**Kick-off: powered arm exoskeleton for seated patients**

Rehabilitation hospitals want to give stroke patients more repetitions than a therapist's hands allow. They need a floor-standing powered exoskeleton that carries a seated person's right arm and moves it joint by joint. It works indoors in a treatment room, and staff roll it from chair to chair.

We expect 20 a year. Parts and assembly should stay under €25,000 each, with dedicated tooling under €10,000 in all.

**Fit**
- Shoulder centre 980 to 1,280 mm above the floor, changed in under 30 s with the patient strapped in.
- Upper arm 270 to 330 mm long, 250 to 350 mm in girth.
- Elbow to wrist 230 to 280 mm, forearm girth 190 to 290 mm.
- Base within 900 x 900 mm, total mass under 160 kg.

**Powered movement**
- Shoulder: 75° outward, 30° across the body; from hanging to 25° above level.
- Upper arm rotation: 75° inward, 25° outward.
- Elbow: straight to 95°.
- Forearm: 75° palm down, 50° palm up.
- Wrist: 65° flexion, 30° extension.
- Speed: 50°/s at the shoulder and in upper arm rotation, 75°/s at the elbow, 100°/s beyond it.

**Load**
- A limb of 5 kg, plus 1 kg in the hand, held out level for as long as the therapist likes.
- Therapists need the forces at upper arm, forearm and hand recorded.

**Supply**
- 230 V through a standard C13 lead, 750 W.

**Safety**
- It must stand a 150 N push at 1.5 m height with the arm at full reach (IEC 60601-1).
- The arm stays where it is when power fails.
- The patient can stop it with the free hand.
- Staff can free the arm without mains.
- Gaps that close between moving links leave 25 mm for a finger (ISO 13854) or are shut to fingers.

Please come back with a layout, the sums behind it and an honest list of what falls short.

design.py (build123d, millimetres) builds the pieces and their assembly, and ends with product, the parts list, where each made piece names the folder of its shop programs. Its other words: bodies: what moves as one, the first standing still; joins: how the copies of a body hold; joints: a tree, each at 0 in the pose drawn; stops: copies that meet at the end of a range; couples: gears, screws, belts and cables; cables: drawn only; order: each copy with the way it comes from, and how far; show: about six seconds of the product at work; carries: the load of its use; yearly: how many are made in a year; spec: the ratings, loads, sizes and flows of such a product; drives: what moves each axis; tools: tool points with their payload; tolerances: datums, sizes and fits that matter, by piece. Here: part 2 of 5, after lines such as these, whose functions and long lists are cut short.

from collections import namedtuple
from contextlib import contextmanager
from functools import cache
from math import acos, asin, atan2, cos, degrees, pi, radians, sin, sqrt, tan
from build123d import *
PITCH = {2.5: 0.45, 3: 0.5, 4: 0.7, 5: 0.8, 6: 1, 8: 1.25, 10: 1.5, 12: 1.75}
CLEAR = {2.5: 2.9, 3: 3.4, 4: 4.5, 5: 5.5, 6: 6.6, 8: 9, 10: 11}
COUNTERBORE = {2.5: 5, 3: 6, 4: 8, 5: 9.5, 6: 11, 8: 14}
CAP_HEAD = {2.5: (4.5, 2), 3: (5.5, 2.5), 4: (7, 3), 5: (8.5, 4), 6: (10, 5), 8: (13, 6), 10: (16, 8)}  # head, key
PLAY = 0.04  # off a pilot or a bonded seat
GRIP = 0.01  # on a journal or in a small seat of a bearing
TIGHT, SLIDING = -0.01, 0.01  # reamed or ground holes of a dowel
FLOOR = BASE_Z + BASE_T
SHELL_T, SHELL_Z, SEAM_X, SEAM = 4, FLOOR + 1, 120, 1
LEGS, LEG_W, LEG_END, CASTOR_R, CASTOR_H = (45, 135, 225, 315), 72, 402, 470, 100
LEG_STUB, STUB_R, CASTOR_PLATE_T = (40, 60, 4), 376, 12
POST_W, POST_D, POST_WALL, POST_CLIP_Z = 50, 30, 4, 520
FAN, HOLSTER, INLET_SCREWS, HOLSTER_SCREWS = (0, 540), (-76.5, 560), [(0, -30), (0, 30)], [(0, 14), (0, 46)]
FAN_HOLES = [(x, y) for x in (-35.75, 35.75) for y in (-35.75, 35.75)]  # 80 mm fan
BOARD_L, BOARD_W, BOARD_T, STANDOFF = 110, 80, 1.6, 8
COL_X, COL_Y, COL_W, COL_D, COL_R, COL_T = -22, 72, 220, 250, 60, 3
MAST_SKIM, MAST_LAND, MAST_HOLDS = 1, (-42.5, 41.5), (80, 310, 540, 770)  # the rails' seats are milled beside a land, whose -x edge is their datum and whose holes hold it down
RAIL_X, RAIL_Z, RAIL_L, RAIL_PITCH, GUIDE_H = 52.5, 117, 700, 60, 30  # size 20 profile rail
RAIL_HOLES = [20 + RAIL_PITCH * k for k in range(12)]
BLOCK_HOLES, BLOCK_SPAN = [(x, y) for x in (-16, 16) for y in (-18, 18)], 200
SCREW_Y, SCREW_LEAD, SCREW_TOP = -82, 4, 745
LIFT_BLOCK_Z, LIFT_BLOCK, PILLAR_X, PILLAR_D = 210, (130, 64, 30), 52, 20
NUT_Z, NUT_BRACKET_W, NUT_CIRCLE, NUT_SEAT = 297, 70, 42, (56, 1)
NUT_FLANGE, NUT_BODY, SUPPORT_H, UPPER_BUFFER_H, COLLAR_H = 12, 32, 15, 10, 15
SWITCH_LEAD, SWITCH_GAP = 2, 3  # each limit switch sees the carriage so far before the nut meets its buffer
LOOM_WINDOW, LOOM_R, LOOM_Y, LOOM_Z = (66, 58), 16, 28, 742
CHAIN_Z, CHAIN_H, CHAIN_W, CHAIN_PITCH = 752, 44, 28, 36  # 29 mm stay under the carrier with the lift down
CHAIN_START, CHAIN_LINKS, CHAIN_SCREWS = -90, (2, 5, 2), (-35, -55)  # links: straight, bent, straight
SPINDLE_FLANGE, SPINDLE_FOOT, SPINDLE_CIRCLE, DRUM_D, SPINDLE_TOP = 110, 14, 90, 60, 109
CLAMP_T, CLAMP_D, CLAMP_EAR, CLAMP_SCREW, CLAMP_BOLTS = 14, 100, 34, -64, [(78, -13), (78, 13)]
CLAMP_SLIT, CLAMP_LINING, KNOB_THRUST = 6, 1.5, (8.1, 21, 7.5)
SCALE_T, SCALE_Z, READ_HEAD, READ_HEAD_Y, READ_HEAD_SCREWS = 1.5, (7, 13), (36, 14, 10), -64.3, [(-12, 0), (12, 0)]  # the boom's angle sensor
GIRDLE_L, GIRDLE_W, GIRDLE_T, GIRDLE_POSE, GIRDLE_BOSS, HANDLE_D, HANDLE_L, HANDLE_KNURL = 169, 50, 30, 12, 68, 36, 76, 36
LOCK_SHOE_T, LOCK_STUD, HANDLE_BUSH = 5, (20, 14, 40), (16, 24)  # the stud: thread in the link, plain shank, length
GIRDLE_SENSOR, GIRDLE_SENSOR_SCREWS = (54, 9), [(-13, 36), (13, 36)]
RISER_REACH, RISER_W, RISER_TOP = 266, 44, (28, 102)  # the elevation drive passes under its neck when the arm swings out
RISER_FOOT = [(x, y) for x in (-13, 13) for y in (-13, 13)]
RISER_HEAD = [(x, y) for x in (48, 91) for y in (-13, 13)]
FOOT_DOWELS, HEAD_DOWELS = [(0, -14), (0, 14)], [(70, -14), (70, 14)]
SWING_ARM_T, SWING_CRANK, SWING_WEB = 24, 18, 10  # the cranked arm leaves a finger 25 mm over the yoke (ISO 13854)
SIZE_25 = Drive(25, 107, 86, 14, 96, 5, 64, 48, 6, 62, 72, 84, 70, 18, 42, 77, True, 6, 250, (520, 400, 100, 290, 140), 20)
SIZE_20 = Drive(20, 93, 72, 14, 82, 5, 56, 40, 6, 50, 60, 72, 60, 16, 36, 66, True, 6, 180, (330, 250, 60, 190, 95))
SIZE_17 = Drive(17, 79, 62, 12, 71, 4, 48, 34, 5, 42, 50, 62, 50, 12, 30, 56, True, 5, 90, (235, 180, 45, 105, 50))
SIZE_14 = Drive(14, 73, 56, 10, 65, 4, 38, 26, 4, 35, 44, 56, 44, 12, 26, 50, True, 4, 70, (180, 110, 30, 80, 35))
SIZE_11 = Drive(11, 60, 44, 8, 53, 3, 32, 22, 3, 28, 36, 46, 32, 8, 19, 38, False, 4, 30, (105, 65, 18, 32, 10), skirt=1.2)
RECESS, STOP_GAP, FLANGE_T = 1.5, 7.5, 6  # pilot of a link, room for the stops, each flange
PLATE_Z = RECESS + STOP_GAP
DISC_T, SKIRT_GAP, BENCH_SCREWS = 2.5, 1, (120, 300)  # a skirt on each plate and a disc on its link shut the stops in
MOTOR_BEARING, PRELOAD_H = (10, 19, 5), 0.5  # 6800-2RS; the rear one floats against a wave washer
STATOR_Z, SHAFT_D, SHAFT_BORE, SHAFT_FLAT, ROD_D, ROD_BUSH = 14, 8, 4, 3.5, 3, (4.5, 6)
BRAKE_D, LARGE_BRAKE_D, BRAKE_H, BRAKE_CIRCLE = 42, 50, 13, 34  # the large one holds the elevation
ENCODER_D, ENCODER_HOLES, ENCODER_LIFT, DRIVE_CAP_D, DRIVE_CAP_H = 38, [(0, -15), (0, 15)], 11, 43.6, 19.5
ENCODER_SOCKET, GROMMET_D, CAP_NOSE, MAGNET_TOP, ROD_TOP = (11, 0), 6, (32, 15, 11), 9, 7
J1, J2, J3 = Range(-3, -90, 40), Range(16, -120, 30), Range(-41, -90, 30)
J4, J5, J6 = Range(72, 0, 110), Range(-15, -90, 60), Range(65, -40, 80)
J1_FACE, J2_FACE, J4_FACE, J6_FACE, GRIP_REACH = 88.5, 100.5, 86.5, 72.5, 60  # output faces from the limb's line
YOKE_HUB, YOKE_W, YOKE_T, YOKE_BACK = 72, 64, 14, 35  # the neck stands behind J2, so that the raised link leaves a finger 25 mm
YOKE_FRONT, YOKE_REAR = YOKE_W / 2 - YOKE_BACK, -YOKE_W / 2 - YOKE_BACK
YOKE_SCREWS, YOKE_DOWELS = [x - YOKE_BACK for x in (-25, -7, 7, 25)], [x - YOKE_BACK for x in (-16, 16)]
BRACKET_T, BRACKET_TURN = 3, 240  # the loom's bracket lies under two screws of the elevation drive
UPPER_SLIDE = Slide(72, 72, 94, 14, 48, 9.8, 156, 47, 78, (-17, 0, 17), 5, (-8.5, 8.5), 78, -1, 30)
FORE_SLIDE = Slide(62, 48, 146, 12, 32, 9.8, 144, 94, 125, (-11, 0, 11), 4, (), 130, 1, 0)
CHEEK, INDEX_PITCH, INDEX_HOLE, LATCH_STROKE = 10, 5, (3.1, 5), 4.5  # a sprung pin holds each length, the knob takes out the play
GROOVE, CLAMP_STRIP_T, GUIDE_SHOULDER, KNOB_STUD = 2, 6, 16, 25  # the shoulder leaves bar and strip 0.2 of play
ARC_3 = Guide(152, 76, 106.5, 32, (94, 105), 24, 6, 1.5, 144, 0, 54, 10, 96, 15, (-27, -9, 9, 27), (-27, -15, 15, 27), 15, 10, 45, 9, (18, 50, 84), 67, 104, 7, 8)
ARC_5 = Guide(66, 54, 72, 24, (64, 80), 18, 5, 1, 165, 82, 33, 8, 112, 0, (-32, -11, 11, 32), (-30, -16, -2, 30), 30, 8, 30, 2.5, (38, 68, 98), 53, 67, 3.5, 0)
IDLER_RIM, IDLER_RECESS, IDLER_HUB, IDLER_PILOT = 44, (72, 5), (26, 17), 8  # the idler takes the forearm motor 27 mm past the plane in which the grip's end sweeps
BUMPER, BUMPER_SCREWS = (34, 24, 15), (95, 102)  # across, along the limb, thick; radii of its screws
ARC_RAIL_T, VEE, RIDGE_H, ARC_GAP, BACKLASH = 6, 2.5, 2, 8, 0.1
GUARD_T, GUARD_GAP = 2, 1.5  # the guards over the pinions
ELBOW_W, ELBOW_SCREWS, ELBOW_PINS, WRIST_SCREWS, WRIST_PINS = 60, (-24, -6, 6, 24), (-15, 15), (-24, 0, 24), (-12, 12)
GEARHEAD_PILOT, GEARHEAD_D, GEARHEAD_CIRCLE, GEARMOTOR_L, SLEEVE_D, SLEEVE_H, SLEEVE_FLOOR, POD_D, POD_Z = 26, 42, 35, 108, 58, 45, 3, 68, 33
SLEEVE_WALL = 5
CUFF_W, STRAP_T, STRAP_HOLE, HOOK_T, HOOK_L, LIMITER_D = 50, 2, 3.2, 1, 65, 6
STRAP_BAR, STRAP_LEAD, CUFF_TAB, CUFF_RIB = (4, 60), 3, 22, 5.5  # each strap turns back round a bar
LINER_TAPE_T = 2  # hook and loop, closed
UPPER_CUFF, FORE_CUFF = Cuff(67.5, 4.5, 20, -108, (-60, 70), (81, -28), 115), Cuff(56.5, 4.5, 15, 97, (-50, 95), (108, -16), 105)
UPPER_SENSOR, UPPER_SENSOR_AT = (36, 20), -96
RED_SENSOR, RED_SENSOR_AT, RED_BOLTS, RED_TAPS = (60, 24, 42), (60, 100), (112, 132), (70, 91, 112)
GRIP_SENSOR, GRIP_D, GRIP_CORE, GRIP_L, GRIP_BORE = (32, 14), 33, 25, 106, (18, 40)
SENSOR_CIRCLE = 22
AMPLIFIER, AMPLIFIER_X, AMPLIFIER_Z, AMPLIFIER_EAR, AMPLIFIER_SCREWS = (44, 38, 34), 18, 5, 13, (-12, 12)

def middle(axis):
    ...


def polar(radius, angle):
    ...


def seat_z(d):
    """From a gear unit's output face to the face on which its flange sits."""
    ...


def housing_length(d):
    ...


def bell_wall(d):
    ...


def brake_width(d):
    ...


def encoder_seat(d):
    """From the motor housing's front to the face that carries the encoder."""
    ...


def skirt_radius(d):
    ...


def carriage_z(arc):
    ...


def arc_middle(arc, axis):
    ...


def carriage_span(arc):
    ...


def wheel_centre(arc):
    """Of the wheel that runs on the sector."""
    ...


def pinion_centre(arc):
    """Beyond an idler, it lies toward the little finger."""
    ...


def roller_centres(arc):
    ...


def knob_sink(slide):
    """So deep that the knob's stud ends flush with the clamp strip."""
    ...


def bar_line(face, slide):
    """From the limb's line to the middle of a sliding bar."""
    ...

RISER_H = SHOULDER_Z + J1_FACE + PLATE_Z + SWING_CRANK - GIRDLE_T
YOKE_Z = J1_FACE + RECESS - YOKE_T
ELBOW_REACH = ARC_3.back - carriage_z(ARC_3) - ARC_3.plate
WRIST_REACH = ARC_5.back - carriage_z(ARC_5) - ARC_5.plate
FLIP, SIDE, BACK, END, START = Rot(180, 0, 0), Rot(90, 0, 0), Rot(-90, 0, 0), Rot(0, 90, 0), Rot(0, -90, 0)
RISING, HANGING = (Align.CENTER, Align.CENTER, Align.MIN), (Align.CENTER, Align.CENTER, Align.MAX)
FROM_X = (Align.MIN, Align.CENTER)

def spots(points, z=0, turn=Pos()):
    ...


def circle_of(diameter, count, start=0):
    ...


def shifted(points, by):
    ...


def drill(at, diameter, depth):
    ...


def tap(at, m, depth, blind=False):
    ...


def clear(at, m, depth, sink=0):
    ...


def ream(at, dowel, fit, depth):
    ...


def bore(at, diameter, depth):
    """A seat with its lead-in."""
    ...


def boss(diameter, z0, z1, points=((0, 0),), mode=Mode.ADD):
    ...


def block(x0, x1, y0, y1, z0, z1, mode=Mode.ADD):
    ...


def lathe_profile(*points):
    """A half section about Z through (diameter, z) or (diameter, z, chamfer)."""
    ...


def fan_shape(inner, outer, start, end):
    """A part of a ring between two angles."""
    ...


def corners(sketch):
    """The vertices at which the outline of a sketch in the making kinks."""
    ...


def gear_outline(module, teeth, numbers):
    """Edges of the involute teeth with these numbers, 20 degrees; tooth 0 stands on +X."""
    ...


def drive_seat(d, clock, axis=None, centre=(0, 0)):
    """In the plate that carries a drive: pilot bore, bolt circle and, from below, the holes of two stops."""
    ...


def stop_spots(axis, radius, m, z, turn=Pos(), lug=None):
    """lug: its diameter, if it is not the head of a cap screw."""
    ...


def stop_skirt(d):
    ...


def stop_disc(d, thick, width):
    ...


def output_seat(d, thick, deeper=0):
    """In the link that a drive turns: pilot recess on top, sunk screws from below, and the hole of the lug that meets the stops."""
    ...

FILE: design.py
def make_girdle_riser():
    """Drawn lying on its side: x toward the shoulder, y up."""
    with BuildPart() as p:
        with BuildSketch(Plane.XY.offset(-RISER_W / 2)) as s:
            Polygon((-24, 0), (24, 0), (24, 22), (50, 70), (RISER_TOP[1], RISER_H - 16), (RISER_TOP[1], RISER_H), (RISER_TOP[0], RISER_H), (-24, 36), align=None)
            fillet([v for v in s.vertices() if 0 < v.Y < RISER_H], 10)
        extrude(amount=RISER_W)
        for side in (-1, 1):
            with BuildSketch(Plane.XY.offset(side * RISER_W / 2)), Locations(Pos(18, 57) * Rot(0, 0, 57)):
                SlotOverall(72, 24)
            extrude(amount=-side * 15, mode=Mode.SUBTRACT)
        tap([Pos(x, 0, z) * SIDE for x, z in RISER_FOOT], 8, 16, blind=True)
        tap([Pos(x, RISER_H, z) * BACK for x, z in RISER_HEAD], 6, 13, blind=True)
        ream([Pos(x, 0, z) * SIDE for x, z in FOOT_DOWELS], 5, SLIDING, 10)
        ream([Pos(x, RISER_H, z) * BACK for x, z in HEAD_DOWELS], 5, TIGHT, 9)
    return p.part


# ---------------------------------------------------------------- shoulder
def make_swing_drive_plate():
    d, tail, width = SIZE_20, RISER_REACH - RISER_TOP[0], RISER_W + 8
    hub, radius, top = [(1 - SWING_WEB / 2, 0)], skirt_radius(d) + SWING_WEB / 2, SWING_CRANK + SWING_ARM_T
    with BuildPart() as p:
        with BuildSketch(Plane.XY.offset(SWING_CRANK)) as s:
            with Locations(*hub):
                Circle(radius)
            Rectangle(tail, width, align=(Align.MAX, Align.CENTER))
            fillet(corners(s), 10)
        extrude(amount=SWING_ARM_T)
        boss(2 * radius, 0, SWING_CRANK, hub)
        boss(d.flange + 3, d.plate, top, mode=Mode.SUBTRACT)
        block(-32, radius, -radius, radius, d.plate, top, Mode.SUBTRACT)
        stop_skirt(d)
        drive_seat(d, middle(J1) - 90, J1)
        clear(spots(shifted(RISER_HEAD, (-RISER_REACH, 0)), top), 6, SWING_ARM_T, 9)
        ream(spots(shifted(HEAD_DOWELS, (-RISER_REACH, 0)), SWING_CRANK, FLIP), 5, SLIDING, 10)
    return p.part


YOKE_REACH = J2_FACE + PLATE_Z + SIZE_25.plate / 2


def make_yoke_top():
    end = YOKE_REACH + 9
    with BuildPart() as p:
        for radius, thick in ((YOKE_HUB / 2, YOKE_T), (skirt_radius(SIZE_20), DISC_T)):  # the hub, and the disc under the stops
            with BuildSketch(Plane.XY.offset(YOKE_T)) as s:
                Circle(radius)
                Polygon((0, 0), (-10, -30), (50, YOKE_REAR), (end, YOKE_REAR), (end, YOKE_FRONT), (62, YOKE_FRONT), (20, 24), align=None)
                fillet([v for v in corners(s) if v.X < YOKE_REACH], 8)
                fillet(corners(s), 2)
            extrude(amount=-thick)
        output_seat(SIZE_20, YOKE_T, GROOVE)
        ream(spots([(YOKE_REACH, y) for y in YOKE_DOWELS], YOKE_T), 4, TIGHT, YOKE_T)
        clear(spots([(YOKE_REACH, y) for y in YOKE_SCREWS], YOKE_T), 6, YOKE_T, 6.2)
    return p.part


def make_yoke_side():
    d = SIZE_25
    with BuildPart() as p:
        with BuildSketch() as s:
            Circle(skirt_radius(d))
            Polygon((YOKE_FRONT, 0), (YOKE_FRONT, YOKE_Z), (YOKE_REAR, YOKE_Z), (YOKE_REAR, YOKE_Z - 22), (YOKE_REAR + 14, 0), align=None)
            fillet([v for v in corners(s) if v.Y < YOKE_Z - 1], 4.5)
        extrude(amount=d.plate)
        stop_skirt(d)
        drive_seat(d, middle(J2) + d.lug, J2)
        tap([Pos(x, YOKE_Z, d.plate / 2) * BACK for x in YOKE_SCREWS], 6, 14, blind=True)
        ream([Pos(x, YOKE_Z, d.plate / 2) * BACK for x in YOKE_DOWELS], 4, SLIDING, 8)
    return p.part


def make_loom_bracket():
    d = SIZE_25
    with BuildPart() as p:
        with BuildSketch() as s:
            add(fan_shape(d.body / 2 + 0.2, d.flange / 2 + 2, -39, 39))
            add(fan_shape(d.circle / 2, YOKE_CLIP.position.X + 9, -18, -2))
            fillet(corners(s), 3)
        extrude(amount=BRACKET_T)
        clear(spots([polar(d.circle / 2, a) for a in (-30, 30)], BRACKET_T), d.screw, BRACKET_T)
        tap([YOKE_CLIP], 6, BRACKET_T)
    return p.part


def cheek_width(slide):
    return (slide.width - slide.bar_w) // 2


def latch_seat(slide):
    return Pos(slide.latch, slide.edge * slide.width / 2, GROOVE - slide.bar_t / 2) * (BACK if slide.edge > 0 else SIDE)


def slide_link(d, slide):
    """A link on a drive's output, with the groove in which a bar slides."""
    with BuildPart() as p:
        with BuildSketch() as s:
            Circle(slide.hub / 2)
            Rectangle(slide.length, slide.width, align=FROM_X)
            fillet(s.vertices().group_by(Axis.X)[-1], 4)
            if corners(s):
                fillet(corners(s), 8)
        extrude(amount=slide.thick)
        with BuildSketch(), Locations((slide.guide - 16, 0)):  # the cheeks beside the bar
            RectangleRounded(slide.length - slide.guide + 16, slide.width, 4, align=FROM_X)
        extrude(amount=-CHEEK)
        block(-slide.hub, slide.length, -slide.bar_w / 2, slide.bar_w / 2, -CHEEK, GROOVE, Mode.SUBTRACT)
        tap([latch_seat(slide)], 6, cheek_width(slide))
        stop_disc(d, slide.thick, slide.width)
        output_seat(d, slide.thick, GROOVE)
        tap([Pos(slide.guide, 0, slide.thick)], 5, slide.thick)
        clear([Pos(slide.knob, 0, slide.thick)], 6, slide.thick)
        drill([Pos(slide.knob, 0, slide.thick)], 14.5, knob_sink(slide))
    return p.part


def make_upper_arm_link():
    with BuildPart() as p:
        add(slide_link(SIZE_25, UPPER_SLIDE))
        tap([Pos(AMPLIFIER_X + 12 + x, -UPPER_SLIDE.hub / 2, AMPLIFIER_Z) * SIDE for x in AMPLIFIER_SCREWS], 4, 8, blind=True)
    return p.part


def make_forearm_link():
    with BuildPart() as p:
        add(slide_link(SIZE_17, FORE_SLIDE))
        tap([Pos(x, -FORE_SLIDE.width / 2, FORE_SLIDE.thick - 5) * SIDE for x in RED_BOLTS], 4, 10, blind=True)
        tap([FORE_CLIP], 6, FORE_SLIDE.thick)
    return p.part


def make_slide_bar(slide, arc, length):
    """Its front end is at x = 0. The slot's ends stop the slide at the guide screw and at the knob."""
    with BuildPart() as p:
        with BuildSketch() as s:
            Rectangle(slide.bar_l, slide.bar_w - 0.1, align=(Align.MAX, Align.CENTER))
            fillet(s.vertices().group_by(Axis.X)[0], 8)
            rear, front = slide.guide - (length.high - arc.back) - 3, slide.knob - (length.low - arc.back) + 3
            with Locations(((rear + front) / 2, 0)):
                SlotOverall(front - rear, 6.6, mode=Mode.SUBTRACT)
        extrude(amount=slide.bar_t)
        tap([Pos(0, y, slide.bar_t / 2) * END for y in slide.screws], slide.screw, 2.5 * slide.screw, blind=True)
        if slide.dowels:
            ream([Pos(0, y, slide.bar_t / 2) * END for y in slide.dowels], 3, TIGHT, 6)
        settings = range(length.low, length.high + 1, INDEX_PITCH)
        drill([Pos(slide.latch + arc.back - setting, slide.edge * slide.bar_w / 2, slide.bar_t / 2) * (BACK if slide.edge > 0 else SIDE) for setting in settings], *INDEX_HOLE)
    return p.part


def make_clamp_strip():
    span = UPPER_SLIDE.knob - UPPER_SLIDE.guide
    with BuildPart() as p:
        with BuildSketch(), Locations((span / 2, 0)):
            SlotCenterToCenter(span, 18)
        extrude(amount=CLAMP_STRIP_T)
        clear([Pos(0, 0, CLAMP_STRIP_T)], 6, CLAMP_STRIP_T)
        tap([Pos(span, 0, CLAMP_STRIP_T)], 6, CLAMP_STRIP_T)
    return p.part


# ---------------------------------------------------------------- arc guides
def bar_screws(arc, slide, face, axis):
    """Where a sector is screwed to its sliding bar, from the rail's side."""
    return [Rot(0, 0, -arc_middle(arc, axis)) * s for s in spots([(bar_line(face, slide), y) for y in slide.screws], arc.face + RIDGE_H)]


def bar_dowels(arc, slide, face, axis, z):
    return [Rot(0, 0, -arc_middle(arc, axis)) * s for s in spots([(bar_line(face, slide), y) for y in slide.dowels], z)]


def on_ridge(arc, *angles):
    return [polar(sum(arc.ridge) / 2, side * a) for side in (-1, 1) for a in angles]


def make_sector(arc, slide, face, axis):
    count = int(arc.half * arc.teeth / 360) + 2
    with BuildPart() as p:
        teeth = gear_outline(arc.module, arc.teeth, range(-count, count + 1))
        with BuildSketch():
            add(Face(Wire([*teeth, Edge.make_line(teeth[-1] @ 1, (0, 0)), Edge.make_line((0, 0), teeth[0] @ 0)])))
            add(fan_shape(arc.inner, 2 * arc.inner, -arc.half, arc.half), mode=Mode.INTERSECT)
        extrude(amount=arc.face)
        extrude(Pos(0, 0, arc.face) * fan_shape(*arc.ridge, -arc.half, arc.half), RIDGE_H, dir=(0, 0, 1))
        clear(bar_screws(arc, slide, face, axis), slide.screw, arc.face + RIDGE_H, RIDGE_H + slide.screw + 0.2)
        clear(spots(on_ridge(arc, *arc.screws), 0, FLIP), 4, arc.face + RIDGE_H, 4.2)
        ream(spots(on_ridge(arc, arc.dowel), 0, FLIP), 4, TIGHT, arc.face + RIDGE_H)
        if slide.dowels:
            ream(bar_dowels(arc, slide, face, axis, arc.face), 3, SLIDING, arc.face)
    return p.part


def bumper_seat(hand):
    """On an end face of the upper arm's sector; x runs outward."""
    return Rot(0, 0, hand * ARC_3.half) * Pos(0, 0, ARC_3.face / 2) * (BACK if hand > 0 else SIDE)


def bumper_screws(z=0):
    return spots([(radius, 0) for radius in BUMPER_SCREWS], z)


def make_upper_arm_sector():
    arc, edge = ARC_3, ARC_3.rail - BUMPER[0] / 2 + 1
    with BuildPart() as p:
        add(make_sector(arc, UPPER_SLIDE, J2_FACE, J3))
        with BuildSketch():  # the bore runs out to the bumpers
            Polygon(polar(arc.inner - 2, arc.half - 16), polar(edge, arc.half), polar(arc.inner - 2, arc.half + 2), align=None)
            mirror(about=Plane.XZ)
        extrude(amount=arc.face, both=True, mode=Mode.SUBTRACT)
        tap([bumper_seat(hand) * s for hand in (-1, 1) for s in bumper_screws()], 3, 8, blind=True)
    return p.part


def rail_section(arc):
    """(diameter, z) round a rail with a 90 degree V on each edge."""
    inner, outer = 2 * arc.rail - arc.width, 2 * arc.rail + arc.width
    return [(inner + 2 * VEE, 0), (outer - 2 * VEE, 0), (outer, VEE), (outer, ARC_RAIL_T - VEE), (outer - 2 * VEE, ARC_RAIL_T), (inner + 2 * VEE, ARC_RAIL_T), (inner, ARC_RAIL_T - VEE), (inner, VEE)]


def make_arc_rail(arc, axis):
    with BuildPart() as p:
        revolve(Rot(0, 0, -arc.half) * lathe_profile(*rail_section(arc)), Axis.Z, 2 * arc.half)
        tap(spots(on_ridge(arc, *arc.screws), ARC_RAIL_T), 4, ARC_RAIL_T)
        tap([Rot(0, 0, arc.lug_turn) * s for s in stop_spots(axis, arc.stop, 4, ARC_RAIL_T, lug=arc.lug)], 4, ARC_RAIL_T)
        ream(spots(on_ridge(arc, arc.dowel), ARC_RAIL_T), 4, SLIDING, ARC_RAIL_T)
    return p.part


def gear_room(arc, more=0):
    """The outline round pinion and idler."""
    with BuildSketch() as s:
        with Locations(pinion_centre(arc)):
            Circle(arc.rim + more)
        if arc.idler:
            slope = degrees(asin(2 * (IDLER_RIM - arc.rim) / arc.module / (arc.idler + arc.pinion)))
            with Locations(wheel_centre(arc)):
                Circle(IDLER_RIM + more)
            Polygon(*shifted([polar(IDLER_RIM + more, a) for a in (180 - slope, slope)], wheel_centre(arc)), *shifted([polar(arc.rim + more, a) for a in (slope, 180 - slope)], pinion_centre(arc)), align=None)
    return s.sketch


def guard_screws(arc, z, out=0):
    """In the carriage's rim, round the gears."""
    rims = (wheel_centre(arc), IDLER_RIM if arc.idler else arc.rim, -30), (pinion_centre(arc), arc.rim, 30)
    return [Pos(*centre, z) * Rot(0, 0, arc.offset + a) * Pos(rim + out, 0, arc.plate / 2) * END for centre, rim, a in rims]


def carriage_holes(arc, lug):
    tap(spots(sum(roller_centres(arc), []), arc.plate), arc.stud, arc.plate)
    tap([Pos(*polar(arc.stop, arc.lead + arc.lug_turn), arc.plate)], lug, arc.plate)
    tap(guard_screws(arc, 0), 3, 7, blind=True)


def make_pinion_guard(arc):
    """A cup round the gears, open only where sector and rollers pass; its floor reaches over the mesh."""
    tip, edge, floor, top = arc.module * (arc.teeth / 2 + 1), arc.rail + arc.width / 2, -GUARD_GAP - GUARD_T, carriage_z(arc) + arc.plate
    with BuildPart() as p:
        extrude(Pos(0, 0, floor) * gear_room(arc, GUARD_T), top - floor)
        extrude(Pos(0, 0, -GUARD_GAP) * gear_room(arc), top - floor, mode=Mode.SUBTRACT)
        for radius, z in ((tip - arc.lap, floor), (tip + GUARD_GAP, -GUARD_GAP), (edge + arc.roller / 4, arc.face), (edge + arc.roller + 1, carriage_z(arc) - 0.5)):
            boss(2 * radius, z, top, mode=Mode.SUBTRACT)
        boss(arc.roller + 2, arc.face, top, roller_centres(arc)[1], Mode.SUBTRACT)
        clear(guard_screws(arc, carriage_z(arc), GUARD_T), 3, 2 * GUARD_T)
    return p.part


ELBOW_BOLTS = [(J4_FACE + PLATE_Z + SIZE_17.plate / 2, y) for y in ELBOW_SCREWS]
WRIST_BOLTS = [(x, -J6_FACE - PLATE_Z - SIZE_11.plate / 2) for x in WRIST_SCREWS]
ELBOW_DOWELS, WRIST_DOWELS = [(ELBOW_BOLTS[0][0], y) for y in ELBOW_PINS], [(x, WRIST_BOLTS[0][1]) for x in WRIST_PINS]


def make_upper_arm_carriage():
    arc = ARC_3
    with BuildPart() as p:
        with BuildSketch() as s:
            add(fan_shape(73, 142, *carriage_span(arc)))
            add(gear_room(arc))
            fillet(corners(s), 6)
        extrude(amount=arc.plate)
        drive_seat(SIZE_14, arc.offset + 30, centre=pinion_centre(arc))
        carriage_holes(arc, 4)
        clear(spots(ELBOW_BOLTS, 0, FLIP), 5, arc.plate, 5.2)
        ream(spots(ELBOW_DOWELS, arc.plate), 3, TIGHT, arc.plate)
    return p.part


def gearhead_screws(z, turn=Pos()):
    return spots(circle_of(GEARHEAD_CIRCLE, 4), z, turn)


def make_forearm_carriage():
    """An open ring round the wrist; one of its horns carries the wrist drive."""
    arc, motor = ARC_5, Pos(*pinion_centre(ARC_5))
    with BuildPart() as p:
        with BuildSketch() as s:
            add(fan_shape(58, 78, -112, 112))
            add(fan_shape(46, 98, *carriage_span(arc)))
            add(fan_shape(58, 98, 0, 55))
            add(gear_room(arc))
            with Locations((0, WRIST_BOLTS[0][1] - 7)):
                Rectangle(2 * skirt_radius(SIZE_11), 30, align=(Align.CENTER, Align.MIN))
            fillet(corners(s), 2.5)
        extrude(amount=arc.plate)
        bore(motor * Pos(0, 0, arc.plate), GEARHEAD_PILOT, arc.plate)
        clear([motor * s for s in gearhead_screws(0, FLIP)], 4, arc.plate, 4.2)
        ream([Pos(*wheel_centre(arc), arc.plate)], IDLER_PILOT, SLIDING, arc.plate)
        carriage_holes(arc, 5)
        clear(spots(WRIST_BOLTS, 0, FLIP), 4, arc.plate, 4.2)
        ream(spots(WRIST_DOWELS, arc.plate), 3, TIGHT, arc.plate)
    return p.part


PINION_3_FACE = carriage_z(ARC_3) - PLATE_Z


def make_upper_arm_pinion():
    arc, d, top = ARC_3, SIZE_14, PINION_3_FACE + RECESS
    with BuildPart() as p:
        extrude(Face(Wire(gear_outline(arc.module, arc.pinion, range(arc.pinion)))), arc.face, dir=(0, 0, 1))
        revolve(lathe_profile((0, arc.face), (d.output + 6, arc.face), (d.output + 6, top, 0.5), (d.output, top, 0.5), (d.output, PINION_3_FACE), (0, PINION_3_FACE)), Axis.Z)
        drill([FLIP], 64, 6)
        fillet([e for e in p.edges().filter_by(GeomType.CIRCLE) if (round(2 * e.radius), round(e.arc_center.Z)) in ((64, 6), (d.output + 6, arc.face))], 1)
        drill([FLIP], 16, top)
        clear(spots(circle_of(d.out_circle, 6, 30), 0, FLIP), d.out_screw, top)
    return p.part


def make_forearm_pinion():
    arc, top = ARC_5, ARC_5.face + 10
    with BuildPart() as p:
        extrude(Face(Wire(gear_outline(arc.module, arc.pinion, range(arc.pinion)))), arc.face, dir=(0, 0, 1))
        revolve(lathe_profile((0, arc.face), (18, arc.face), (18, top, 0.5), (0, top)), Axis.Z)
        fillet([e for e in p.edges().filter_by(GeomType.CIRCLE) if (round(2 * e.radius), round(e.arc_center.Z)) == (18, arc.face)], 1)
        bore(Pos(0, 0, top), SHAFT_D, top)
        tap([Pos(9, 0, top - 5) * END], 4, 9)
    return p.part


IDLER_LIP = IDLER_RECESS[1] + 2 * MOTOR_BEARING[2]


def make_forearm_idler():
    arc, (hub, top) = ARC_5, IDLER_HUB
    with BuildPart() as p:
        extrude(Face(Wire(gear_outline(arc.module, arc.idler, range(arc.idler)))), arc.face, dir=(0, 0, 1))
        revolve(lathe_profile((0, arc.face), (hub, arc.face), (hub, top, 0.5), (0, top)), Axis.Z)
        drill([FLIP], *IDLER_RECESS)
        fillet([e for e in p.edges().filter_by(GeomType.CIRCLE) if (round(2 * e.radius), round(e.arc_center.Z)) in (IDLER_RECESS, (hub, arc.face))], 1)
        bore(Pos(0, 0, IDLER_RECESS[1]) * FLIP, MOTOR_BEARING[1] - GRIP, 2 * MOTOR_BEARING[2])
        drill([FLIP], 16, top)
    return p.part


def make_idler_stud():
    low, seat, journal, pilot = IDLER_RECESS[1] + 0.3, carriage_z(ARC_5), MOTOR_BEARING[0] + GRIP, IDLER_PILOT - PLAY / 2
    top = seat + ARC_5.plate - 0.5
    with BuildPart() as p:
        revolve(lathe_profile((0, low), (journal, low, 0.5), (journal, IDLER_LIP), (12, IDLER_LIP), (12, IDLER_HUB[1] + 1), (18, IDLER_HUB[1] + 1, 0.5), (18, seat), (pilot, seat), (pilot, top, 0.5), (0, top)), Axis.Z)
        tap([Pos(0, 0, top), Pos(0, 0, low) * FLIP], 4, 10, blind=True)
    return p.part


# ---------------------------------------------------------------- elbow, wrist and hand
def make_elbow_plate():
    d = SIZE_17
    with BuildPart() as p:
        with BuildSketch() as s:
            Circle(skirt_radius(d))
            Rectangle(ELBOW_REACH, ELBOW_W, align=(Align.MAX, Align.CENTER))
            fillet([v for v in corners(s) if v.X > 1 - ELBOW_REACH], 10)
            with Locations((-61, 0)):
                RectangleRounded(24, 32, 7, mode=Mode.SUBTRACT)
        extrude(amount=d.plate)
        stop_skirt(d)
        drive_seat(d, middle(J4), J4)
        ream([Pos(-ELBOW_REACH, y, d.plate / 2) * START for y in ELBOW_PINS], 3, SLIDING, 7)
        tap([Pos(-ELBOW_REACH, y, d.plate / 2) * START for y in ELBOW_SCREWS], 5, 11, blind=True)
        clear(spots([(UPPER_SENSOR_AT, y) for y in (-SENSOR_CIRCLE / 2, SENSOR_CIRCLE / 2)], d.plate), 4, d.plate, 4.2)
        tap([ELBOW_CLIP], 6, d.plate)
    return p.part


def make_wrist_plate():
    d = SIZE_11
    with BuildPart() as p:
        with BuildSketch():
            Circle(skirt_radius(d))
            Rectangle(WRIST_REACH, 2 * skirt_radius(d), align=(Align.MAX, Align.CENTER))
        extrude(amount=d.plate)
        stop_skirt(d)
        drive_seat(d, middle(J6), J6)
        ream([Pos(-WRIST_REACH, y, d.plate / 2) * START for y in WRIST_PINS], 3, SLIDING, 7)
        tap([Pos(-WRIST_REACH, y, d.plate / 2) * START for y in WRIST_SCREWS], 4, 8, blind=True)
    return p.part


HAND_LINK_W, HAND_LINK_T = 38, 8


def make_hand_link():
    with BuildPart() as p:
        with BuildSketch(), Locations((GRIP_REACH / 2, 0)):
            SlotCenterToCenter(GRIP_REACH, HAND_LINK_W)
        extrude(amount=HAND_LINK_T)
        stop_disc(SIZE_11, HAND_LINK_T, HAND_LINK_W)
        output_seat(SIZE_11, HAND_LINK_T)
        clear([Pos(GRIP_REACH, 0) * s for s in spots(circle_of(SENSOR_CIRCLE, 3), HAND_LINK_T)], 3, HAND_LINK_T, 3.2)
    return p.part


def make_grip_core():
    with BuildPart() as p:
        revolve(lathe_profile((GRIP_BORE[0], -GRIP_L), (GRIP_CORE, -GRIP_L, 1), (GRIP_CORE, -4), (GRIP_D - 3, -4), (GRIP_D - 3, 0, 0.5), (CLEAR[8], 0), (CLEAR[8], -GRIP_BORE[1]), (GRIP_BORE[0], -GRIP_BORE[1])), Axis.Z)
    return p.part


def make_gearhead_sleeve():
    with BuildPart() as p:
        revolve(lathe_profile((GEARHEAD_PILOT, 0), (SLEEVE_D, 0, 0.5), (SLEEVE_D, SLEEVE_H, 1), (SLEEVE_D - 2 * SLEEVE_WALL, SLEEVE_H), (SLEEVE_D - 2 * SLEEVE_WALL, SLEEVE_FLOOR), (GEARHEAD_PILOT, SLEEVE_FLOOR, 0.5)), Axis.Z)
        clear(gearhead_screws(SLEEVE_FLOOR), 4, SLEEVE_FLOOR)
        tap(POD_SCREWS, 3, POD_D / 2 - 20)
    return p.part


POD_SCREWS = [Rot(0, 0, a) * Pos(POD_D / 2 - 2, 0, SLEEVE_H - 6) * END for a in (90, 270)]
POD_LEADS = {name: Rot(0, 0, a) * Pos(POD_D / 2, 0, POD_Z + 56) * END for name, a in (("motor", 45), ("encoder", 15))}


def make_motor_pod():
    top = SLEEVE_FLOOR + GEARMOTOR_L - 9
    with BuildPart() as p:
        revolve(lathe_profile((SLEEVE_D + 0.4, POD_Z), (POD_D, POD_Z, 2), (POD_D, top), (GEARHEAD_D + 0.8, top), (GEARHEAD_D + 0.8, top - 2.5), (POD_D - 5, top - 2.5, 5), (POD_D - 5, SLEEVE_H + 4), (SLEEVE_D + 0.4, SLEEVE_H + 1)), Axis.Z)
        fillet(p.edges().group_by(Axis.Z)[-1].sort_by(SortBy.RADIUS)[-1], 8)
        clear(POD_SCREWS, 3, 8)
        drill([s * Pos(0, 0, 3) for s in POD_SCREWS], 7, 3)
        drill(POD_LEADS.values(), GROMMET_D, 6)
    return p.part


def strap_screws(cuff, radius):
    return [Rot(0, 0, cuff.strap[1] - 14) * Pos(radius, 0, z) * END for z in (-14, 14)]


def strap_bar(cuff):
    return Vector(polar(cuff.radius + (CUFF_RIB - cuff.wall) / 2, cuff.strap[0]))


def limb_radius(cuff):
    return cuff.radius - cuff.wall - cuff.liner


def strap_turns(cuff):
    """(centre, inner radius, from, to, straight run after it): along the shell, over its edge, round the limb, back round the bar, and onto itself."""
    origin, limb = Vector(), limb_radius(cuff)
    edge = (Rot(0, 0, cuff.shell[0] + 3) * Pos(cuff.radius - 3, -STRAP_LEAD)).position
    rounds = [(origin, cuff.radius, -1), (edge, 3, -1), (origin, limb, -1), (strap_bar(cuff), STRAP_BAR[0] / 2, 1), (origin, limb + STRAP_T + HOOK_T, 1)]
    turns, course = [], cuff.strap[1] - 90
    for (centre, radius, sense), (ahead, next_radius, next_sense) in zip(rounds, rounds[1:]):
        span, aside = ahead - centre, next_sense * (next_radius + STRAP_T / 2) - sense * (radius + STRAP_T / 2)
        turn = sense * (sense * (degrees(atan2(span.Y, span.X) - asin(aside / span.length)) - course) % 360)
        turns.append((centre, radius, course - 90 * sense, course - 90 * sense + turn, sqrt(span.length ** 2 - aside ** 2)))
        course += turn
    return [*turns, (*rounds[-1][:2], course - 90, course - 90 + cuff.tail, 0)]


def make_hook_tape(cuff):
    """It is sewn under the end of the strap's tail."""
    radius, end = limb_radius(cuff) + STRAP_T, strap_turns(cuff)[-1][3]
    with BuildPart() as p:
        extrude(fan_shape(radius, radius + HOOK_T, end - degrees(HOOK_L / radius), end), CUFF_W / 2, both=True)
    return p.part


def cuff_arc(cuff):
    bar, edge, half = strap_bar(cuff), cuff.shell[1], STRAP_BAR[1] / 2
    with BuildPart() as p:
        with BuildSketch() as s:  # two ears on a beam carry the strap's bar
            add(fan_shape(cuff.radius - cuff.wall, cuff.radius + CUFF_RIB, edge - 14, cuff.strap[0] + 5))
            fillet(s.vertices(), 3)
        extrude(amount=half, both=True)
        extrude(fan_shape(cuff.radius / 2, 2 * cuff.radius, edge, edge + 45), CUFF_W / 2 + 0.5, both=True, mode=Mode.SUBTRACT)
        with BuildSketch() as s:
            add(fan_shape(cuff.radius - cuff.wall, cuff.radius, *cuff.shell))
            fillet(s.vertices(), 2)
        extrude(amount=CUFF_W / 2, both=True)
        drill([Pos(bar.X, bar.Y, half)], STRAP_BAR[0] + 0.1, 2 * half)  # the bar is bonded in
        drill(strap_screws(cuff, cuff.radius), 4, cuff.wall + 1)  # heat-set inserts M3
    return p.part


UPPER_CUFF_SCREWS = [Pos(J4_FACE + PLATE_Z - UPPER_SENSOR[1] - 8, y, UPPER_SENSOR_AT - UPPER_CUFF.at) * START for y in (-SENSOR_CIRCLE / 2, SENSOR_CIRCLE / 2)]
FORE_CUFF_SCREWS = [Pos(x, (FORE_SLIDE.width + RED_SENSOR[1]) / 2, RED_SENSOR_AT[1] - FORE_CUFF.at - CUFF_TAB) * FLIP for x in RED_TAPS]


def make_upper_cuff():
    cuff, z = UPPER_CUFF, UPPER_SENSOR_AT - UPPER_CUFF.at
    with BuildPart() as p:
        with Locations(Pos(J4_FACE + PLATE_Z - UPPER_SENSOR[1], 0, z) * END):
            Cylinder(UPPER_SENSOR[0] / 2, 24, align=HANGING)
        boss(2 * cuff.radius - 2, -CUFF_W, CUFF_W, mode=Mode.SUBTRACT)
        extrude(fan_shape(cuff.radius - 1, cuff.radius + CUFF_RIB, cuff.strap[1] + 1, cuff.shell[1] - 10), CUFF_W / 2, dir=(0, 0, 1))  # a rib behind the shell
        add(cuff_arc(cuff))
        drill(UPPER_CUFF_SCREWS, LIMITER_D, 8)
        drill([s * Pos(0, 0, 20) for s in UPPER_CUFF_SCREWS], COUNTERBORE[4], 20)
    return p.part


def make_forearm_cuff():
    cuff, top = FORE_CUFF, RED_SENSOR_AT[1] - FORE_CUFF.at
    with BuildPart() as p:
        with BuildSketch(Plane.XY.offset(top)) as s:
            Polygon((50, 14), (62, 26), (120, 26), (120, 46), (50, 58), (5, 61), (5, 40), align=None)  # the tab runs on as a rib behind the shell
            fillet(s.vertices().group_by(Axis.X)[-1], 6)
            Circle(cuff.radius - 1, mode=Mode.SUBTRACT)
        extrude(amount=-CUFF_TAB)
        add(cuff_arc(cuff))
        drill(FORE_CUFF_SCREWS, LIMITER_D, CUFF_TAB)
    return p.part


def liner_span(cuff):
    return cuff.shell[0] + 4, cuff.shell[1] - 4


def make_liner(cuff):
    with BuildPart() as p:
        extrude(fan_shape(limb_radius(cuff), cuff.radius - cuff.wall - LINER_TAPE_T, *liner_span(cuff)), CUFF_W / 2, both=True)
    return p.part


def make_liner_tape(cuff):
    """Both halves, closed."""
    with BuildPart() as p:
        extrude(fan_shape(cuff.radius - cuff.wall - LINER_TAPE_T, cuff.radius - cuff.wall, *liner_span(cuff)), CUFF_W / 2, both=True)
    return p.part


def make_strap(cuff):
    """Loop webbing, 50 wide: one end is screwed down; the other goes round the limb and the bar, and closes back on itself."""
    with BuildPart() as p:
        with BuildSketch():
            for centre, radius, start, end, run in strap_turns(cuff):
                add(Pos(centre) * fan_shape(radius, radius + STRAP_T, *sorted((start, end))))
                if run:
                    with Locations(Pos(centre) * Rot(0, 0, end) * Pos(radius, 0)):
                        Rectangle(STRAP_T, run, align=(Align.MIN, Align.MIN if end > start else Align.MAX))
        extrude(amount=CUFF_W / 2, both=True)
        drill(strap_screws(cuff, cuff.radius + STRAP_T), STRAP_HOLE, STRAP_T + 1)
    return p.part


# ---------------------------------------------------------------- made pieces of a drive; z = 0 is the motor housing's front
def make_motor_housing(d):
    end, outer = housing_length(d), MOTOR_BEARING[1] - GRIP
    with BuildPart() as p:
        revolve(lathe_profile((d.spigot + 2.4, 0, 0.3), (d.flange, 0, 0.5), (d.flange, FLANGE_T, 0.5), (d.body, FLANGE_T), (d.body, end, 0.5), (d.stator, end, 0.5), (d.stator, STATOR_Z), (d.stator - 4, STATOR_Z),
                              (d.stator - 4, 11), (outer, 11, 0.5), (outer, 6), (16, 6), (16, 4.5), (d.spigot, 4.5), (d.spigot, 1.9), (d.spigot + 2.4, 1.9)), Axis.Z)  # the step takes an O-ring
        clear(spots(circle_of(d.circle, 6, 30), FLANGE_T), d.screw, FLANGE_T)
        clear(bench_screws(d, FLANGE_T), 3, FLANGE_T)
        tap(spots(circle_of(d.bell_circle, 3, 60), end), 3, 7.5, blind=True)
        drill([lead_hole(d)], GROMMET_D, (d.body - d.stator) / 2 + 2)
    return p.part


def lead_hole(d):
    return Pos(d.body / 2, 0, STATOR_Z + d.core + 3) * END


def brake_lead(d):
    """In the end bell's frame: in its rim, or on the bare brake."""
    return Pos((d.body if d.rim else BRAKE_D) / 2, 0, bell_wall(d) + 8) * END


def bench_screws(d, z):
    """They keep gear unit and motor together off the robot."""
    return spots([polar(d.circle / 2, a) for a in BENCH_SCREWS], z)


def make_end_bell(d):
    """z = 0 is the face that meets the motor housing."""
    wall, outer, floor = bell_wall(d), MOTOR_BEARING[1] + 2 * GRIP, 3 + PRELOAD_H
    rim = wall + (BRAKE_H + 2) * d.rim
    back = [(d.body, rim, 1), (brake_width(d) + 2, rim, 0.3), (brake_width(d) + 2, wall)] if d.rim else [(d.body, rim, 0.5)]
    with BuildPart() as p:
        revolve(lathe_profile((outer, -2, 0.5), (d.stator - PLAY, -2, 0.5), (d.stator - PLAY, 0), (d.body, 0, 0.5), *back, (16, wall), (16, floor), (outer, floor)), Axis.Z)
        clear(spots(circle_of(d.bell_circle, 3, 60), rim), 3, rim, 0 if d.rim else 3.2)
        if d.rim:
            tap(spots(circle_of(BRAKE_CIRCLE, 3), wall), 3, wall + 2)
            drill([brake_lead(d)], GROMMET_D, (d.body - brake_width(d)) / 2)
        else:
            tap(spots(circle_of(BRAKE_CIRCLE, 3), wall), 3, 5.8, blind=True)
    return p.part

def make_motor_shaft(d):
    rear, top, journal = housing_length(d), encoder_seat(d) + 3.5, MOTOR_BEARING[0] + GRIP
    with BuildPart() as p:
        revolve(lathe_profile((SHAFT_BORE, ROD_BUSH[1] - 4), (ROD_BUSH[0], ROD_BUSH[1] - 4), (ROD_BUSH[0], -4), (SHAFT_D, -4, 0.5), (SHAFT_D, 3), (journal, 3, 0.5), (journal, 11), (12, 11), (12, 12), (15, 12), (15, STATOR_Z), (12 - PLAY, STATOR_Z), (12 - PLAY, rear - 2, 0.3),
                              (journal, rear - 2), (journal, rear + 4, 0.5), (SHAFT_D, rear + 4), (SHAFT_D, top, 0.5), (SHAFT_BORE, top)), Axis.Z)
        block(SHAFT_FLAT, SHAFT_D, -SHAFT_D, SHAFT_D, -4, 3, Mode.SUBTRACT)  # drives the wave generator
        block(SHAFT_FLAT, SHAFT_D, -SHAFT_D, SHAFT_D, rear + 4, top, Mode.SUBTRACT)  # drives the brake disc and the ring magnet
    return p.part


def make_encoder_rod(d):
    with BuildPart() as p:
        boss(ROD_D, 4, seat_z(d) + FLANGE_T + encoder_seat(d) + ROD_TOP)
    return p.part


def make_encoder_board():
    with BuildPart() as p:
        boss(ENCODER_D, 0, BOARD_T)
        drill(spots(ENCODER_HOLES, BOARD_T), 2.7, BOARD_T)
    return p.part


CAP_LEAD = Pos(CAP_NOSE[0], 0, ENCODER_LIFT + BOARD_T + 1.5) * END


def make_drive_cap():
    with BuildPart() as p:
        revolve(lathe_profile((DRIVE_CAP_D - 3, 0.3), (DRIVE_CAP_D, 0.3), (DRIVE_CAP_D, DRIVE_CAP_H, 1.2), (0, DRIVE_CAP_H), (0, DRIVE_CAP_H - 1.5), (DRIVE_CAP_D - 3, DRIVE_CAP_H - 1.5)), Axis.Z)
        reach, width, high = CAP_NOSE  # room for the encoder's plug and for its cores to fan out
        block(DRIVE_CAP_D / 2 - 2.8, reach, -width / 2, width / 2, DRIVE_CAP_H - high, DRIVE_CAP_H)
        block(ENCODER_SOCKET[0], reach - 1.5, 1.5 - width / 2, width / 2 - 1.5, DRIVE_CAP_H - high + 1.5, DRIVE_CAP_H - 1.5, Mode.SUBTRACT)
        boss(DRIVE_CAP_D - 3, 0, DRIVE_CAP_H - 1.5, mode=Mode.SUBTRACT)
        boss(7.5, DRIVE_CAP_H - 4, DRIVE_CAP_H - 1, ENCODER_HOLES)
        boss(5.5, ENCODER_LIFT + BOARD_T, DRIVE_CAP_H - 4, ENCODER_HOLES)
        clear(spots(ENCODER_HOLES, DRIVE_CAP_H), 2.5, DRIVE_CAP_H, 2.5)
        drill([CAP_LEAD], GROMMET_D, 3)
    return p.part


# Where the looms are clipped, each in its piece's own frame.
GIRDLE_CLIP = Pos(84, -GIRDLE_W / 2, GIRDLE_T / 2 + 5) * SIDE
POST_CLIP = Pos(0, POST_D / 2, POST_CLIP_Z - FLOOR) * BACK
YOKE_CLIP = Pos(*polar(66, -10), BRACKET_T)
ELBOW_CLIP = Pos(-82, 23, SIZE_17.plate)
FORE_CLIP = Pos(75, 0, FORE_SLIDE.thick)


# ---------------------------------------------------------------- bought parts, modelled to their catalogue sizes
BUTTON_HEAD = {3: (5.7, 1.65, 2), 4: (7.6, 2.2, 2.5), 5: (9.5, 2.75, 3), 6: (10.5, 3.3, 4), 8: (14, 4.4, 5), 10: (17.5, 5.5, 6)}


def thread(at, m, depth, male=False, pitch=None):
    return {"male": male, "d": m, "pitch": pitch or PITCH[m], "from": list(at.position), "to": list((at * Pos(0, 0, -depth)).position)}


def hexagon(flats, z0, z1, mode=Mode.ADD):
    extrude(Pos(0, 0, z0) * Face(Wire.make_polygon(circle_of(flats / cos(pi / 6), 6))), z1 - z0, dir=(0, 0, 1), mode=mode)


def make_revolved(*points):
    with BuildPart() as p:
        revolve(lathe_profile(*points), Axis.Z)
    return p.part


def make_ring(inner, outer, z0, z1):
    return make_revolved((inner, z0), (outer, z0), (outer, z1), (inner, z1))


def make_keyed(points, key, z0, z1):
    with BuildPart() as p:
        revolve(lathe_profile(*points), Axis.Z)
        hexagon(key, z0, z1, Mode.SUBTRACT)
    return p.part


def make_cap_screw(m, length):
    head, key = CAP_HEAD[m]
    return make_keyed([(0, -length), (m, -length, 0.1 * m), (m, 0), (head, 0), (head, m, 0.08 * m), (0, m)], key, 0.45 * m, m)


def make_button_screw(m, length):
    head, high, key = BUTTON_HEAD[m]
    return make_keyed([(0, -length), (m, -length, 0.1 * m), (m, 0), (head, 0), (head, 0.15 * high), (0.85 * head, 0.55 * high), (0.5 * head, high), (0, high)], key, 0.3 * high, high)


def make_set_screw(m, length):
    return make_keyed([(0, -length), (m, -length, 0.1 * m), (m, 0), (0, 0)], m / 2, -0.39 * length, 0)


def make_stop_pin():
    head, key = CAP_HEAD[5]
    neck, tip = -ARC_5.plate, 1 - ARC_5.plate - ARC_GAP
    return make_keyed([(0, tip), (ARC_5.lug, tip, 0.3), (ARC_5.lug, neck), (5, neck, 0.5), (5, 0), (head, 0), (head, 5, 0.4), (0, 5)], key, 2.3, 5)


def make_shoulder_screw():
    """ISO 7379, 6 mm shoulder with an M5 thread."""
    end = -GUIDE_SHOULDER - 9.5
    return make_keyed([(0, end), (5, end, 0.5), (5, -GUIDE_SHOULDER), (6, -GUIDE_SHOULDER), (6, 0), (10, 0), (10, 4.5, 0.5), (0, 4.5)], 3, 2, 4.5)


def make_latch_body(neck):
    """z = 0 on the cheek."""
    with BuildPart() as p:
        hexagon(10, 0, 12)
        boss(6, 0.3 - neck, 0)
        boss(3.1, -neck, 12, mode=Mode.SUBTRACT)
        boss(6.1, 2, 4 + LATCH_STROKE, mode=Mode.SUBTRACT)
    return p.part


def make_latch_pin(neck):
    tip = 0.5 - neck - LATCH_STROKE
    return make_revolved((0, tip), (3, tip, 0.3), (3, 2), (6, 2), (6, 4), (3, 4), (3, 12.2), (10, 12.2), (10, 18), (16, 21), (16, 25, 1.5), (0, 25))


def make_earth_stud():
    """With two ring lugs, a toothed lock washer and a nut."""
    with BuildPart() as p:
        boss(6, -10, 18)
        hexagon(10, 0, 4)
        boss(12, 4, 7)
        hexagon(10, 7, 12)
    return p.part


def make_grommet(wall):
    lip = [(4, -wall - 1.2), (GROMMET_D - 0.4, -wall - 1.2), (GROMMET_D + 1, -wall - 0.2), (GROMMET_D, -wall - 0.2), (GROMMET_D, 0)]
    plug = [(4, -5), (GROMMET_D + 0.4, -5, 0.4), (GROMMET_D + 0.4, 0)]
    return make_revolved(*(lip if wall else plug), (8, 0), (8, 1.5, 0.5), (4, 1.5))


def make_edge_grommet():
    """A U-shaped strip round the loom's window; z = 0 is the cover's outside."""
    width, height = LOOM_WINDOW
    with BuildPart() as p:
        for more, z0, z1 in ((5, -COL_T - 1, -COL_T), (0, -COL_T, 0), (5, 0, 1)):
            with BuildSketch(Plane.XY.offset(z0)):
                RectangleRounded(width + more, height + more, LOOM_R + more / 2)
                RectangleRounded(width - 3, height - 3, LOOM_R - 1.5, mode=Mode.SUBTRACT)
            extrude(amount=z1 - z0)
    return p.part


def make_bearing_ring(sizes, outer, split):
    d, big, width = sizes
    gap = 0.1 * outer
    land, groove, low, high = split + gap, split - 1 + gap, width / 3 + gap / 5, 2 * width / 3 - gap / 5
    race = [(land, 0), (land, low), (groove, low), (groove, high), (land, high), (land, width)]
    return make_revolved(*race, *([(big, width, 0.3), (big, 0, 0.3)] if outer else [(d, width), (d, 0)]))


def make_locknut(d, outer, high):
    with BuildPart() as p:
        revolve(lathe_profile((d, 0), (d + 8, 0), (outer, 2), (outer, high), (d, high)), Axis.Z)
        with PolarLocations(outer / 2, 4):
            Box(4, 5, 2 * high, mode=Mode.SUBTRACT)
    return p.part


def make_spacer(m, flats, length, stud, socket):
    with BuildPart() as p:
        hexagon(flats, 0, length)
        boss(m, -stud, 0)
        drill([Pos(0, 0, length)], m, socket)
    return p.part


def make_buffer(diameter, high, m, stud):
    return make_revolved((0, -stud), (m, -stud, 0.4), (m, 0), (diameter, 0), (diameter, high, 0.5), (0, high))


def make_o_ring(inner):
    with BuildPart() as p:
        Torus(inner / 2 + 0.75, 0.75)
    return p.part


def make_star_knob(diameter, high, m, stud):
    with BuildPart() as p:
        boss(diameter, high / 2, high)
        boss(0.3 * diameter, 0, high, circle_of(1.12 * diameter, 6), Mode.SUBTRACT)
        boss(0.5 * diameter, 0, high)
        boss(m, -stud, 0)
        drill([Pos(0, 0, high)], 0.36 * diameter, 2)
    return p.part


CASTOR_WHEEL, CASTOR_TRAIL = 75, 24


def make_castor_fork():
    with BuildPart() as p:
        boss(12, 0, CASTOR_PLATE_T)
        boss(54, -18, 0)
        for y in (-17, 14):
            with BuildSketch(Plane.XZ.offset(y)):
                Polygon((-20, -16), (24, -16), (CASTOR_TRAIL + 10, -70), (CASTOR_TRAIL - 8, -72), align=None)
            extrude(amount=3)
        with Locations(Pos(CASTOR_TRAIL, 0, CASTOR_WHEEL / 2 - CASTOR_H) * SIDE):
            Cylinder(4, 38)
        block(20, 52, -13, 13, -20, -16)  # brake pedal
    return p.part


def make_castor_wheel():
    return make_revolved((8.1, -13), (CASTOR_WHEEL, -13, 4), (CASTOR_WHEEL, 13, 4), (8.1, 13))


def make_clamp_lining():
    with BuildPart() as p:
        add(make_ring(DRUM_D, DRUM_D + 2 * CLAMP_LINING - PLAY, 0, CLAMP_T))
        block(-DRUM_D, 0, -CLAMP_SLIT / 2, CLAMP_SLIT / 2, 0, CLAMP_T, Mode.SUBTRACT)
    return p.part


def make_lock_stud():
    inside, _, length = LOCK_STUD
    return make_revolved((0, -length), (10, -length, 1), (10, inside, 1), (0, inside))


def make_read_head():
    with BuildPart() as p:
        Box(*READ_HEAD, align=RISING)
        drill(spots(READ_HEAD_SCREWS, 0, FLIP), 3, 7)
    return p.part


def make_girdle_sensor():
    """z = 0 under the tip block."""
    diameter, high = GIRDLE_SENSOR
    with BuildPart() as p:
        boss(diameter, -high, 0)
        block(-20, 20, 0, GIRDLE_SENSOR_SCREWS[0][1] + 7, -high, 0)
        drill([Pos()], 42, 5)
        clear(spots(GIRDLE_SENSOR_SCREWS, -high, FLIP), 4, high, 4)
    return p.part


def terminals(device):
    length, width, height = device.size
    return spots([((k / (device.ways - 1) - 0.5) * (length - 14), width / 2 - 6) for k in range(device.ways)], height - 14)


def make_device(device):
    length, width, height = device.size
    with BuildPart() as p:
        block(-length / 2, length / 2, -width / 2, width / 2, 0, height)
        block(-length / 2, length / 2, width / 2 - 12, width / 2, height - 14, height, Mode.SUBTRACT)  # the row of terminals
        drill(terminals(device), 4, 2)
        drill(spots(device.holes, 0, FLIP), 4, 8)
    return p.part


def make_panel_device(head, high, depth):
    """For a 22.3 hole: a head on the panel, a threaded neck, a body with terminals."""
    return make_revolved((0, -depth), (19, -depth), (19, -14), (22, -14), (22, 0), (28, 0), (28, 2, 0.8), *([(18, 2), (18, high - 8), (head, high - 8), (head, high, 3)] if high > 5 else [(head, 2), (head, high)]), (0, high))


def make_panel_nut():
    with BuildPart() as p:
        hexagon(26, 0, 4)
        boss(22, 0, 4, mode=Mode.SUBTRACT)
    return p.part


def make_stop_socket():
    """IEC 61076-2-101, M12x1."""
    with BuildPart() as p:
        add(make_panel_device(16, 4, 30))
        drill([Pos(0, 0, 4)], 12, 9)
    return p.part


HOLSTER_CUP = Pos(0, 0, 26) * BACK


def make_holster():
    """z = 0 on the panel, y up."""
    with BuildPart() as p:
        block(-12, 12, 0, 60, 0, 10)
        with Locations(HOLSTER_CUP):
            Cylinder(18, 60, align=RISING)
        drill([HOLSTER_CUP * Pos(0, 0, 60)], 31, 57)
        block(-5, 5, 0, 60, 20, 50, Mode.SUBTRACT)  # the lead leaves by this slot
        drill(spots(HOLSTER_SCREWS, 0, FLIP), 4, 8)
    return p.part


def make_mains_inlet():
    with BuildPart() as p:
        block(-16, 16, -35, 35, -7, 0)
        block(-14, 14, -23.5, 23.5, -46, SHELL_T + 1)
        block(-12, 12, -21, -3, -12, SHELL_T + 1, Mode.SUBTRACT)
        boss(3, -12, 0, [(-7, -14), (7, -14), (0, -9)])
        block(-9, 9, 9, 20, 0, SHELL_T + 4)  # rocker
        drill(spots(INLET_SCREWS), 4, 7)
    return p.part


def make_fan():
    with BuildPart() as p:
        block(-40, 40, -40, 40, -25, 0)
        boss(76, -25, 0, mode=Mode.SUBTRACT)
        boss(34, -25, -2)
        with Locations((0, 0, -23.5)), PolarLocations(0, 2, angular_range=180):
            Box(78, 4, 3)
        with Locations((0, 0, -11)), PolarLocations(25, 7):
            Box(20, 16, 1.2, rotation=(40, 0, 0))
        drill(spots(FAN_HOLES), 4, 25)
    return p.part


def rail_waist(more):
    return Face(Wire.make_polygon([(side * (x + more), z) for side in (1, -1) for x, z in [(10, 0), (10, 7), (7.5, 9.5), (7.5, 11.5), (10, 14), (10, 17.5 + more)][::side]]))


def make_lift_rail():
    """Size 20: y runs along it, z = 0 is its foot."""
    with BuildPart() as p:
        extrude(SIDE * rail_waist(0), RAIL_L, dir=(0, 1, 0))
        clear(spots([(0, y) for y in RAIL_HOLES], 17.5), 5, 17.5, 8.5)
    return p.part


def make_guide_block():
    with BuildPart() as p:
        block(-22, 22, -38.5, 38.5, 4.6, GUIDE_H)
        extrude(SIDE * rail_waist(0.03), 40, both=True, mode=Mode.SUBTRACT)
        drill(spots(BLOCK_HOLES, GUIDE_H), 5, 8)
    return p.part


def make_limit_switch():
    with BuildPart() as p:
        block(-18, 18, -8, 8, 0, 6)
        boss(14, 0, GUIDE_H - MAST_SKIM - SWITCH_GAP)
        clear(spots([(-12, 0), (12, 0)], 6), 4, 6)
    return p.part


def make_lift_motor():
    with BuildPart() as p:
        block(-30, 30, -30, 30, -55, 0)
        boss(57, -160, -55)
        boss(40 - PLAY, 0, 3)
        drill([Pos(0, 0, 3)], 22.1, 36)
        drill(spots(circle_of(70, 4, 45)), 5, 12)
    return p.part


def make_flat_bore(points, diameter, flat, z0, z1):
    """A turned part whose bore has a flat."""
    with BuildPart() as p:
        revolve(lathe_profile(*points), Axis.Z)
        with BuildSketch(Plane.XY.offset(z0)):
            Circle(diameter / 2)
            with Locations((flat, 0)):
                Rectangle(diameter, diameter, align=FROM_X, mode=Mode.SUBTRACT)
        extrude(amount=z1 - z0, mode=Mode.SUBTRACT)
    return p.part


def make_support_housing():
    with BuildPart() as p:
        revolve(lathe_profile((24.1, -17), (40 - PLAY, -17), (40 - PLAY, 0), (63, 0), (63, SUPPORT_H, 1), (24.1, SUPPORT_H), (24.1, 7), (30.1, 7), (30.1, -11), (24.1, -11)), Axis.Z)
        clear(spots(circle_of(50, 4), SUPPORT_H), 5, SUPPORT_H, 6)
    return p.part


def make_lead_screw():
    """z = 0 on the bearing block's top."""
    low = -LIFT_BLOCK[2] - 28
    with BuildPart() as p:
        revolve(lathe_profile((0, low), (12, low, 0.5), (12, -24), (15, -24), (15, 16), (20, 16), (20, SCREW_TOP - LIFT_BLOCK_Z - LIFT_BLOCK[2], 2), (0, SCREW_TOP - LIFT_BLOCK_Z - LIFT_BLOCK[2])), Axis.Z)
        block(5, 8, -8, 8, low, -24, Mode.SUBTRACT)
    return p.part


def make_lead_nut():
    with BuildPart() as p:
        revolve(lathe_profile((20.1, -NUT_FLANGE), (52, -NUT_FLANGE), (52, 0), (32, 0), (32, NUT_BODY, 1), (20.1, NUT_BODY)), Axis.Z)
        drill(spots(circle_of(NUT_CIRCLE, 4, 45)), 5, 12)
    return p.part


CHAIN_PAD = 8


def chain_pins():
    """The carrier's pivots in plan, from the column's middle, with the heading of the link that follows."""
    first, bent, last = CHAIN_LINKS
    x, y, pins = -(COL_W + CHAIN_W) / 2 - CHAIN_PAD, CHAIN_START, []
    for heading in [-90] * first + [-90 + 90 * (k + 0.5) / bent for k in range(bent)] + [0] * (last + 1):
        pins.append((x, y, heading))
        x, y = x + polar(CHAIN_PITCH, heading)[0], y + polar(CHAIN_PITCH, heading)[1]
    return pins


def make_cable_carrier():
    with BuildPart() as link:
        with BuildSketch(Plane.XY.offset(-CHAIN_H / 2)), Locations((CHAIN_PITCH / 2, 0)):
            SlotCenterToCenter(CHAIN_PITCH, CHAIN_W - 1)
        extrude(amount=CHAIN_H)
        block(-CHAIN_W, 2 * CHAIN_PITCH, -CHAIN_W, CHAIN_W, 6 - CHAIN_H / 2, CHAIN_H / 2 - 6, Mode.SUBTRACT)
        block(3, CHAIN_PITCH - 3, -CHAIN_W / 2, CHAIN_W / 2, -CHAIN_H / 2 - 1, CHAIN_H / 2 + 1)
        block(0, CHAIN_PITCH, 2.5 - CHAIN_W / 2, CHAIN_W / 2 - 2.5, 6 - CHAIN_H / 2, CHAIN_H / 2 - 6, Mode.SUBTRACT)
        block(9, CHAIN_PITCH - 9, -CHAIN_W, CHAIN_W, -7, 7, Mode.SUBTRACT)
    with BuildPart() as p:
        with Locations(*[Pos(x, y) * Rot(0, 0, a) for x, y, a in chain_pins()[:-1]]):
            add(link.part)
        block(-COL_W / 2 - CHAIN_PAD - 1, -COL_W / 2, CHAIN_START - 20, CHAIN_SCREWS[0] + 10, -CHAIN_H / 2, CHAIN_H / 2 + 4)  # the end bracket
        block(-COL_W / 2 - CHAIN_PAD - CHAIN_W, -COL_W / 2, CHAIN_START - 20, CHAIN_SCREWS[1], CHAIN_H / 2, CHAIN_H / 2 + 4)
        drill([Pos(-COL_W / 2, y, 0) * END for y in CHAIN_SCREWS], 5, CHAIN_PAD + 3)
    return p.part


def make_loom_clip(loom, m):
    """A P-clip: z = 0 on the link, the loom runs along y beside the screw."""
    with BuildPart() as p:
        block(-6, loom / 2 + 7, -6, 6, 0, 2)
        with Locations(clip_eye(loom) * SIDE):
            Cylinder(loom / 2 + 1.5, 12)
            Cylinder(loom / 2, 12, mode=Mode.SUBTRACT)
        clear([Pos(0, 0, 2)], m, 2)
    return p.part


def clip_eye(loom):
    return Pos(loom / 2 + 7, 0, loom / 2 + 2)


def make_gear_casing(d):
    """Circular spline and the outer ring of the crossed roller bearing; z = 0 is the output face."""
    seat, back = seat_z(d), seat_z(d) + FLANGE_T
    with BuildPart() as p:
        revolve(lathe_profile((d.output + 0.1, 2.5), (d.pilot - PLAY, 2.5, 0.5), (d.pilot - PLAY, seat), (d.flange, seat), (d.flange, back), (d.spigot - PLAY, back), (d.spigot - PLAY, back + 4, 0.5), (d.cup + 0.1, back + 4),
                              (d.cup + 0.1, 11.1), (d.output + 0.1, 11.1), (d.output + 0.1, 9.05), (d.output + 5.1, 9.05), (d.output + 5.1, 3.95), (d.output + 0.1, 3.95)), Axis.Z)
        clear(spots(circle_of(d.circle, 6, 30), back), d.screw, FLANGE_T)
        drill(bench_screws(d, back), 3, FLANGE_T)
    return p.part
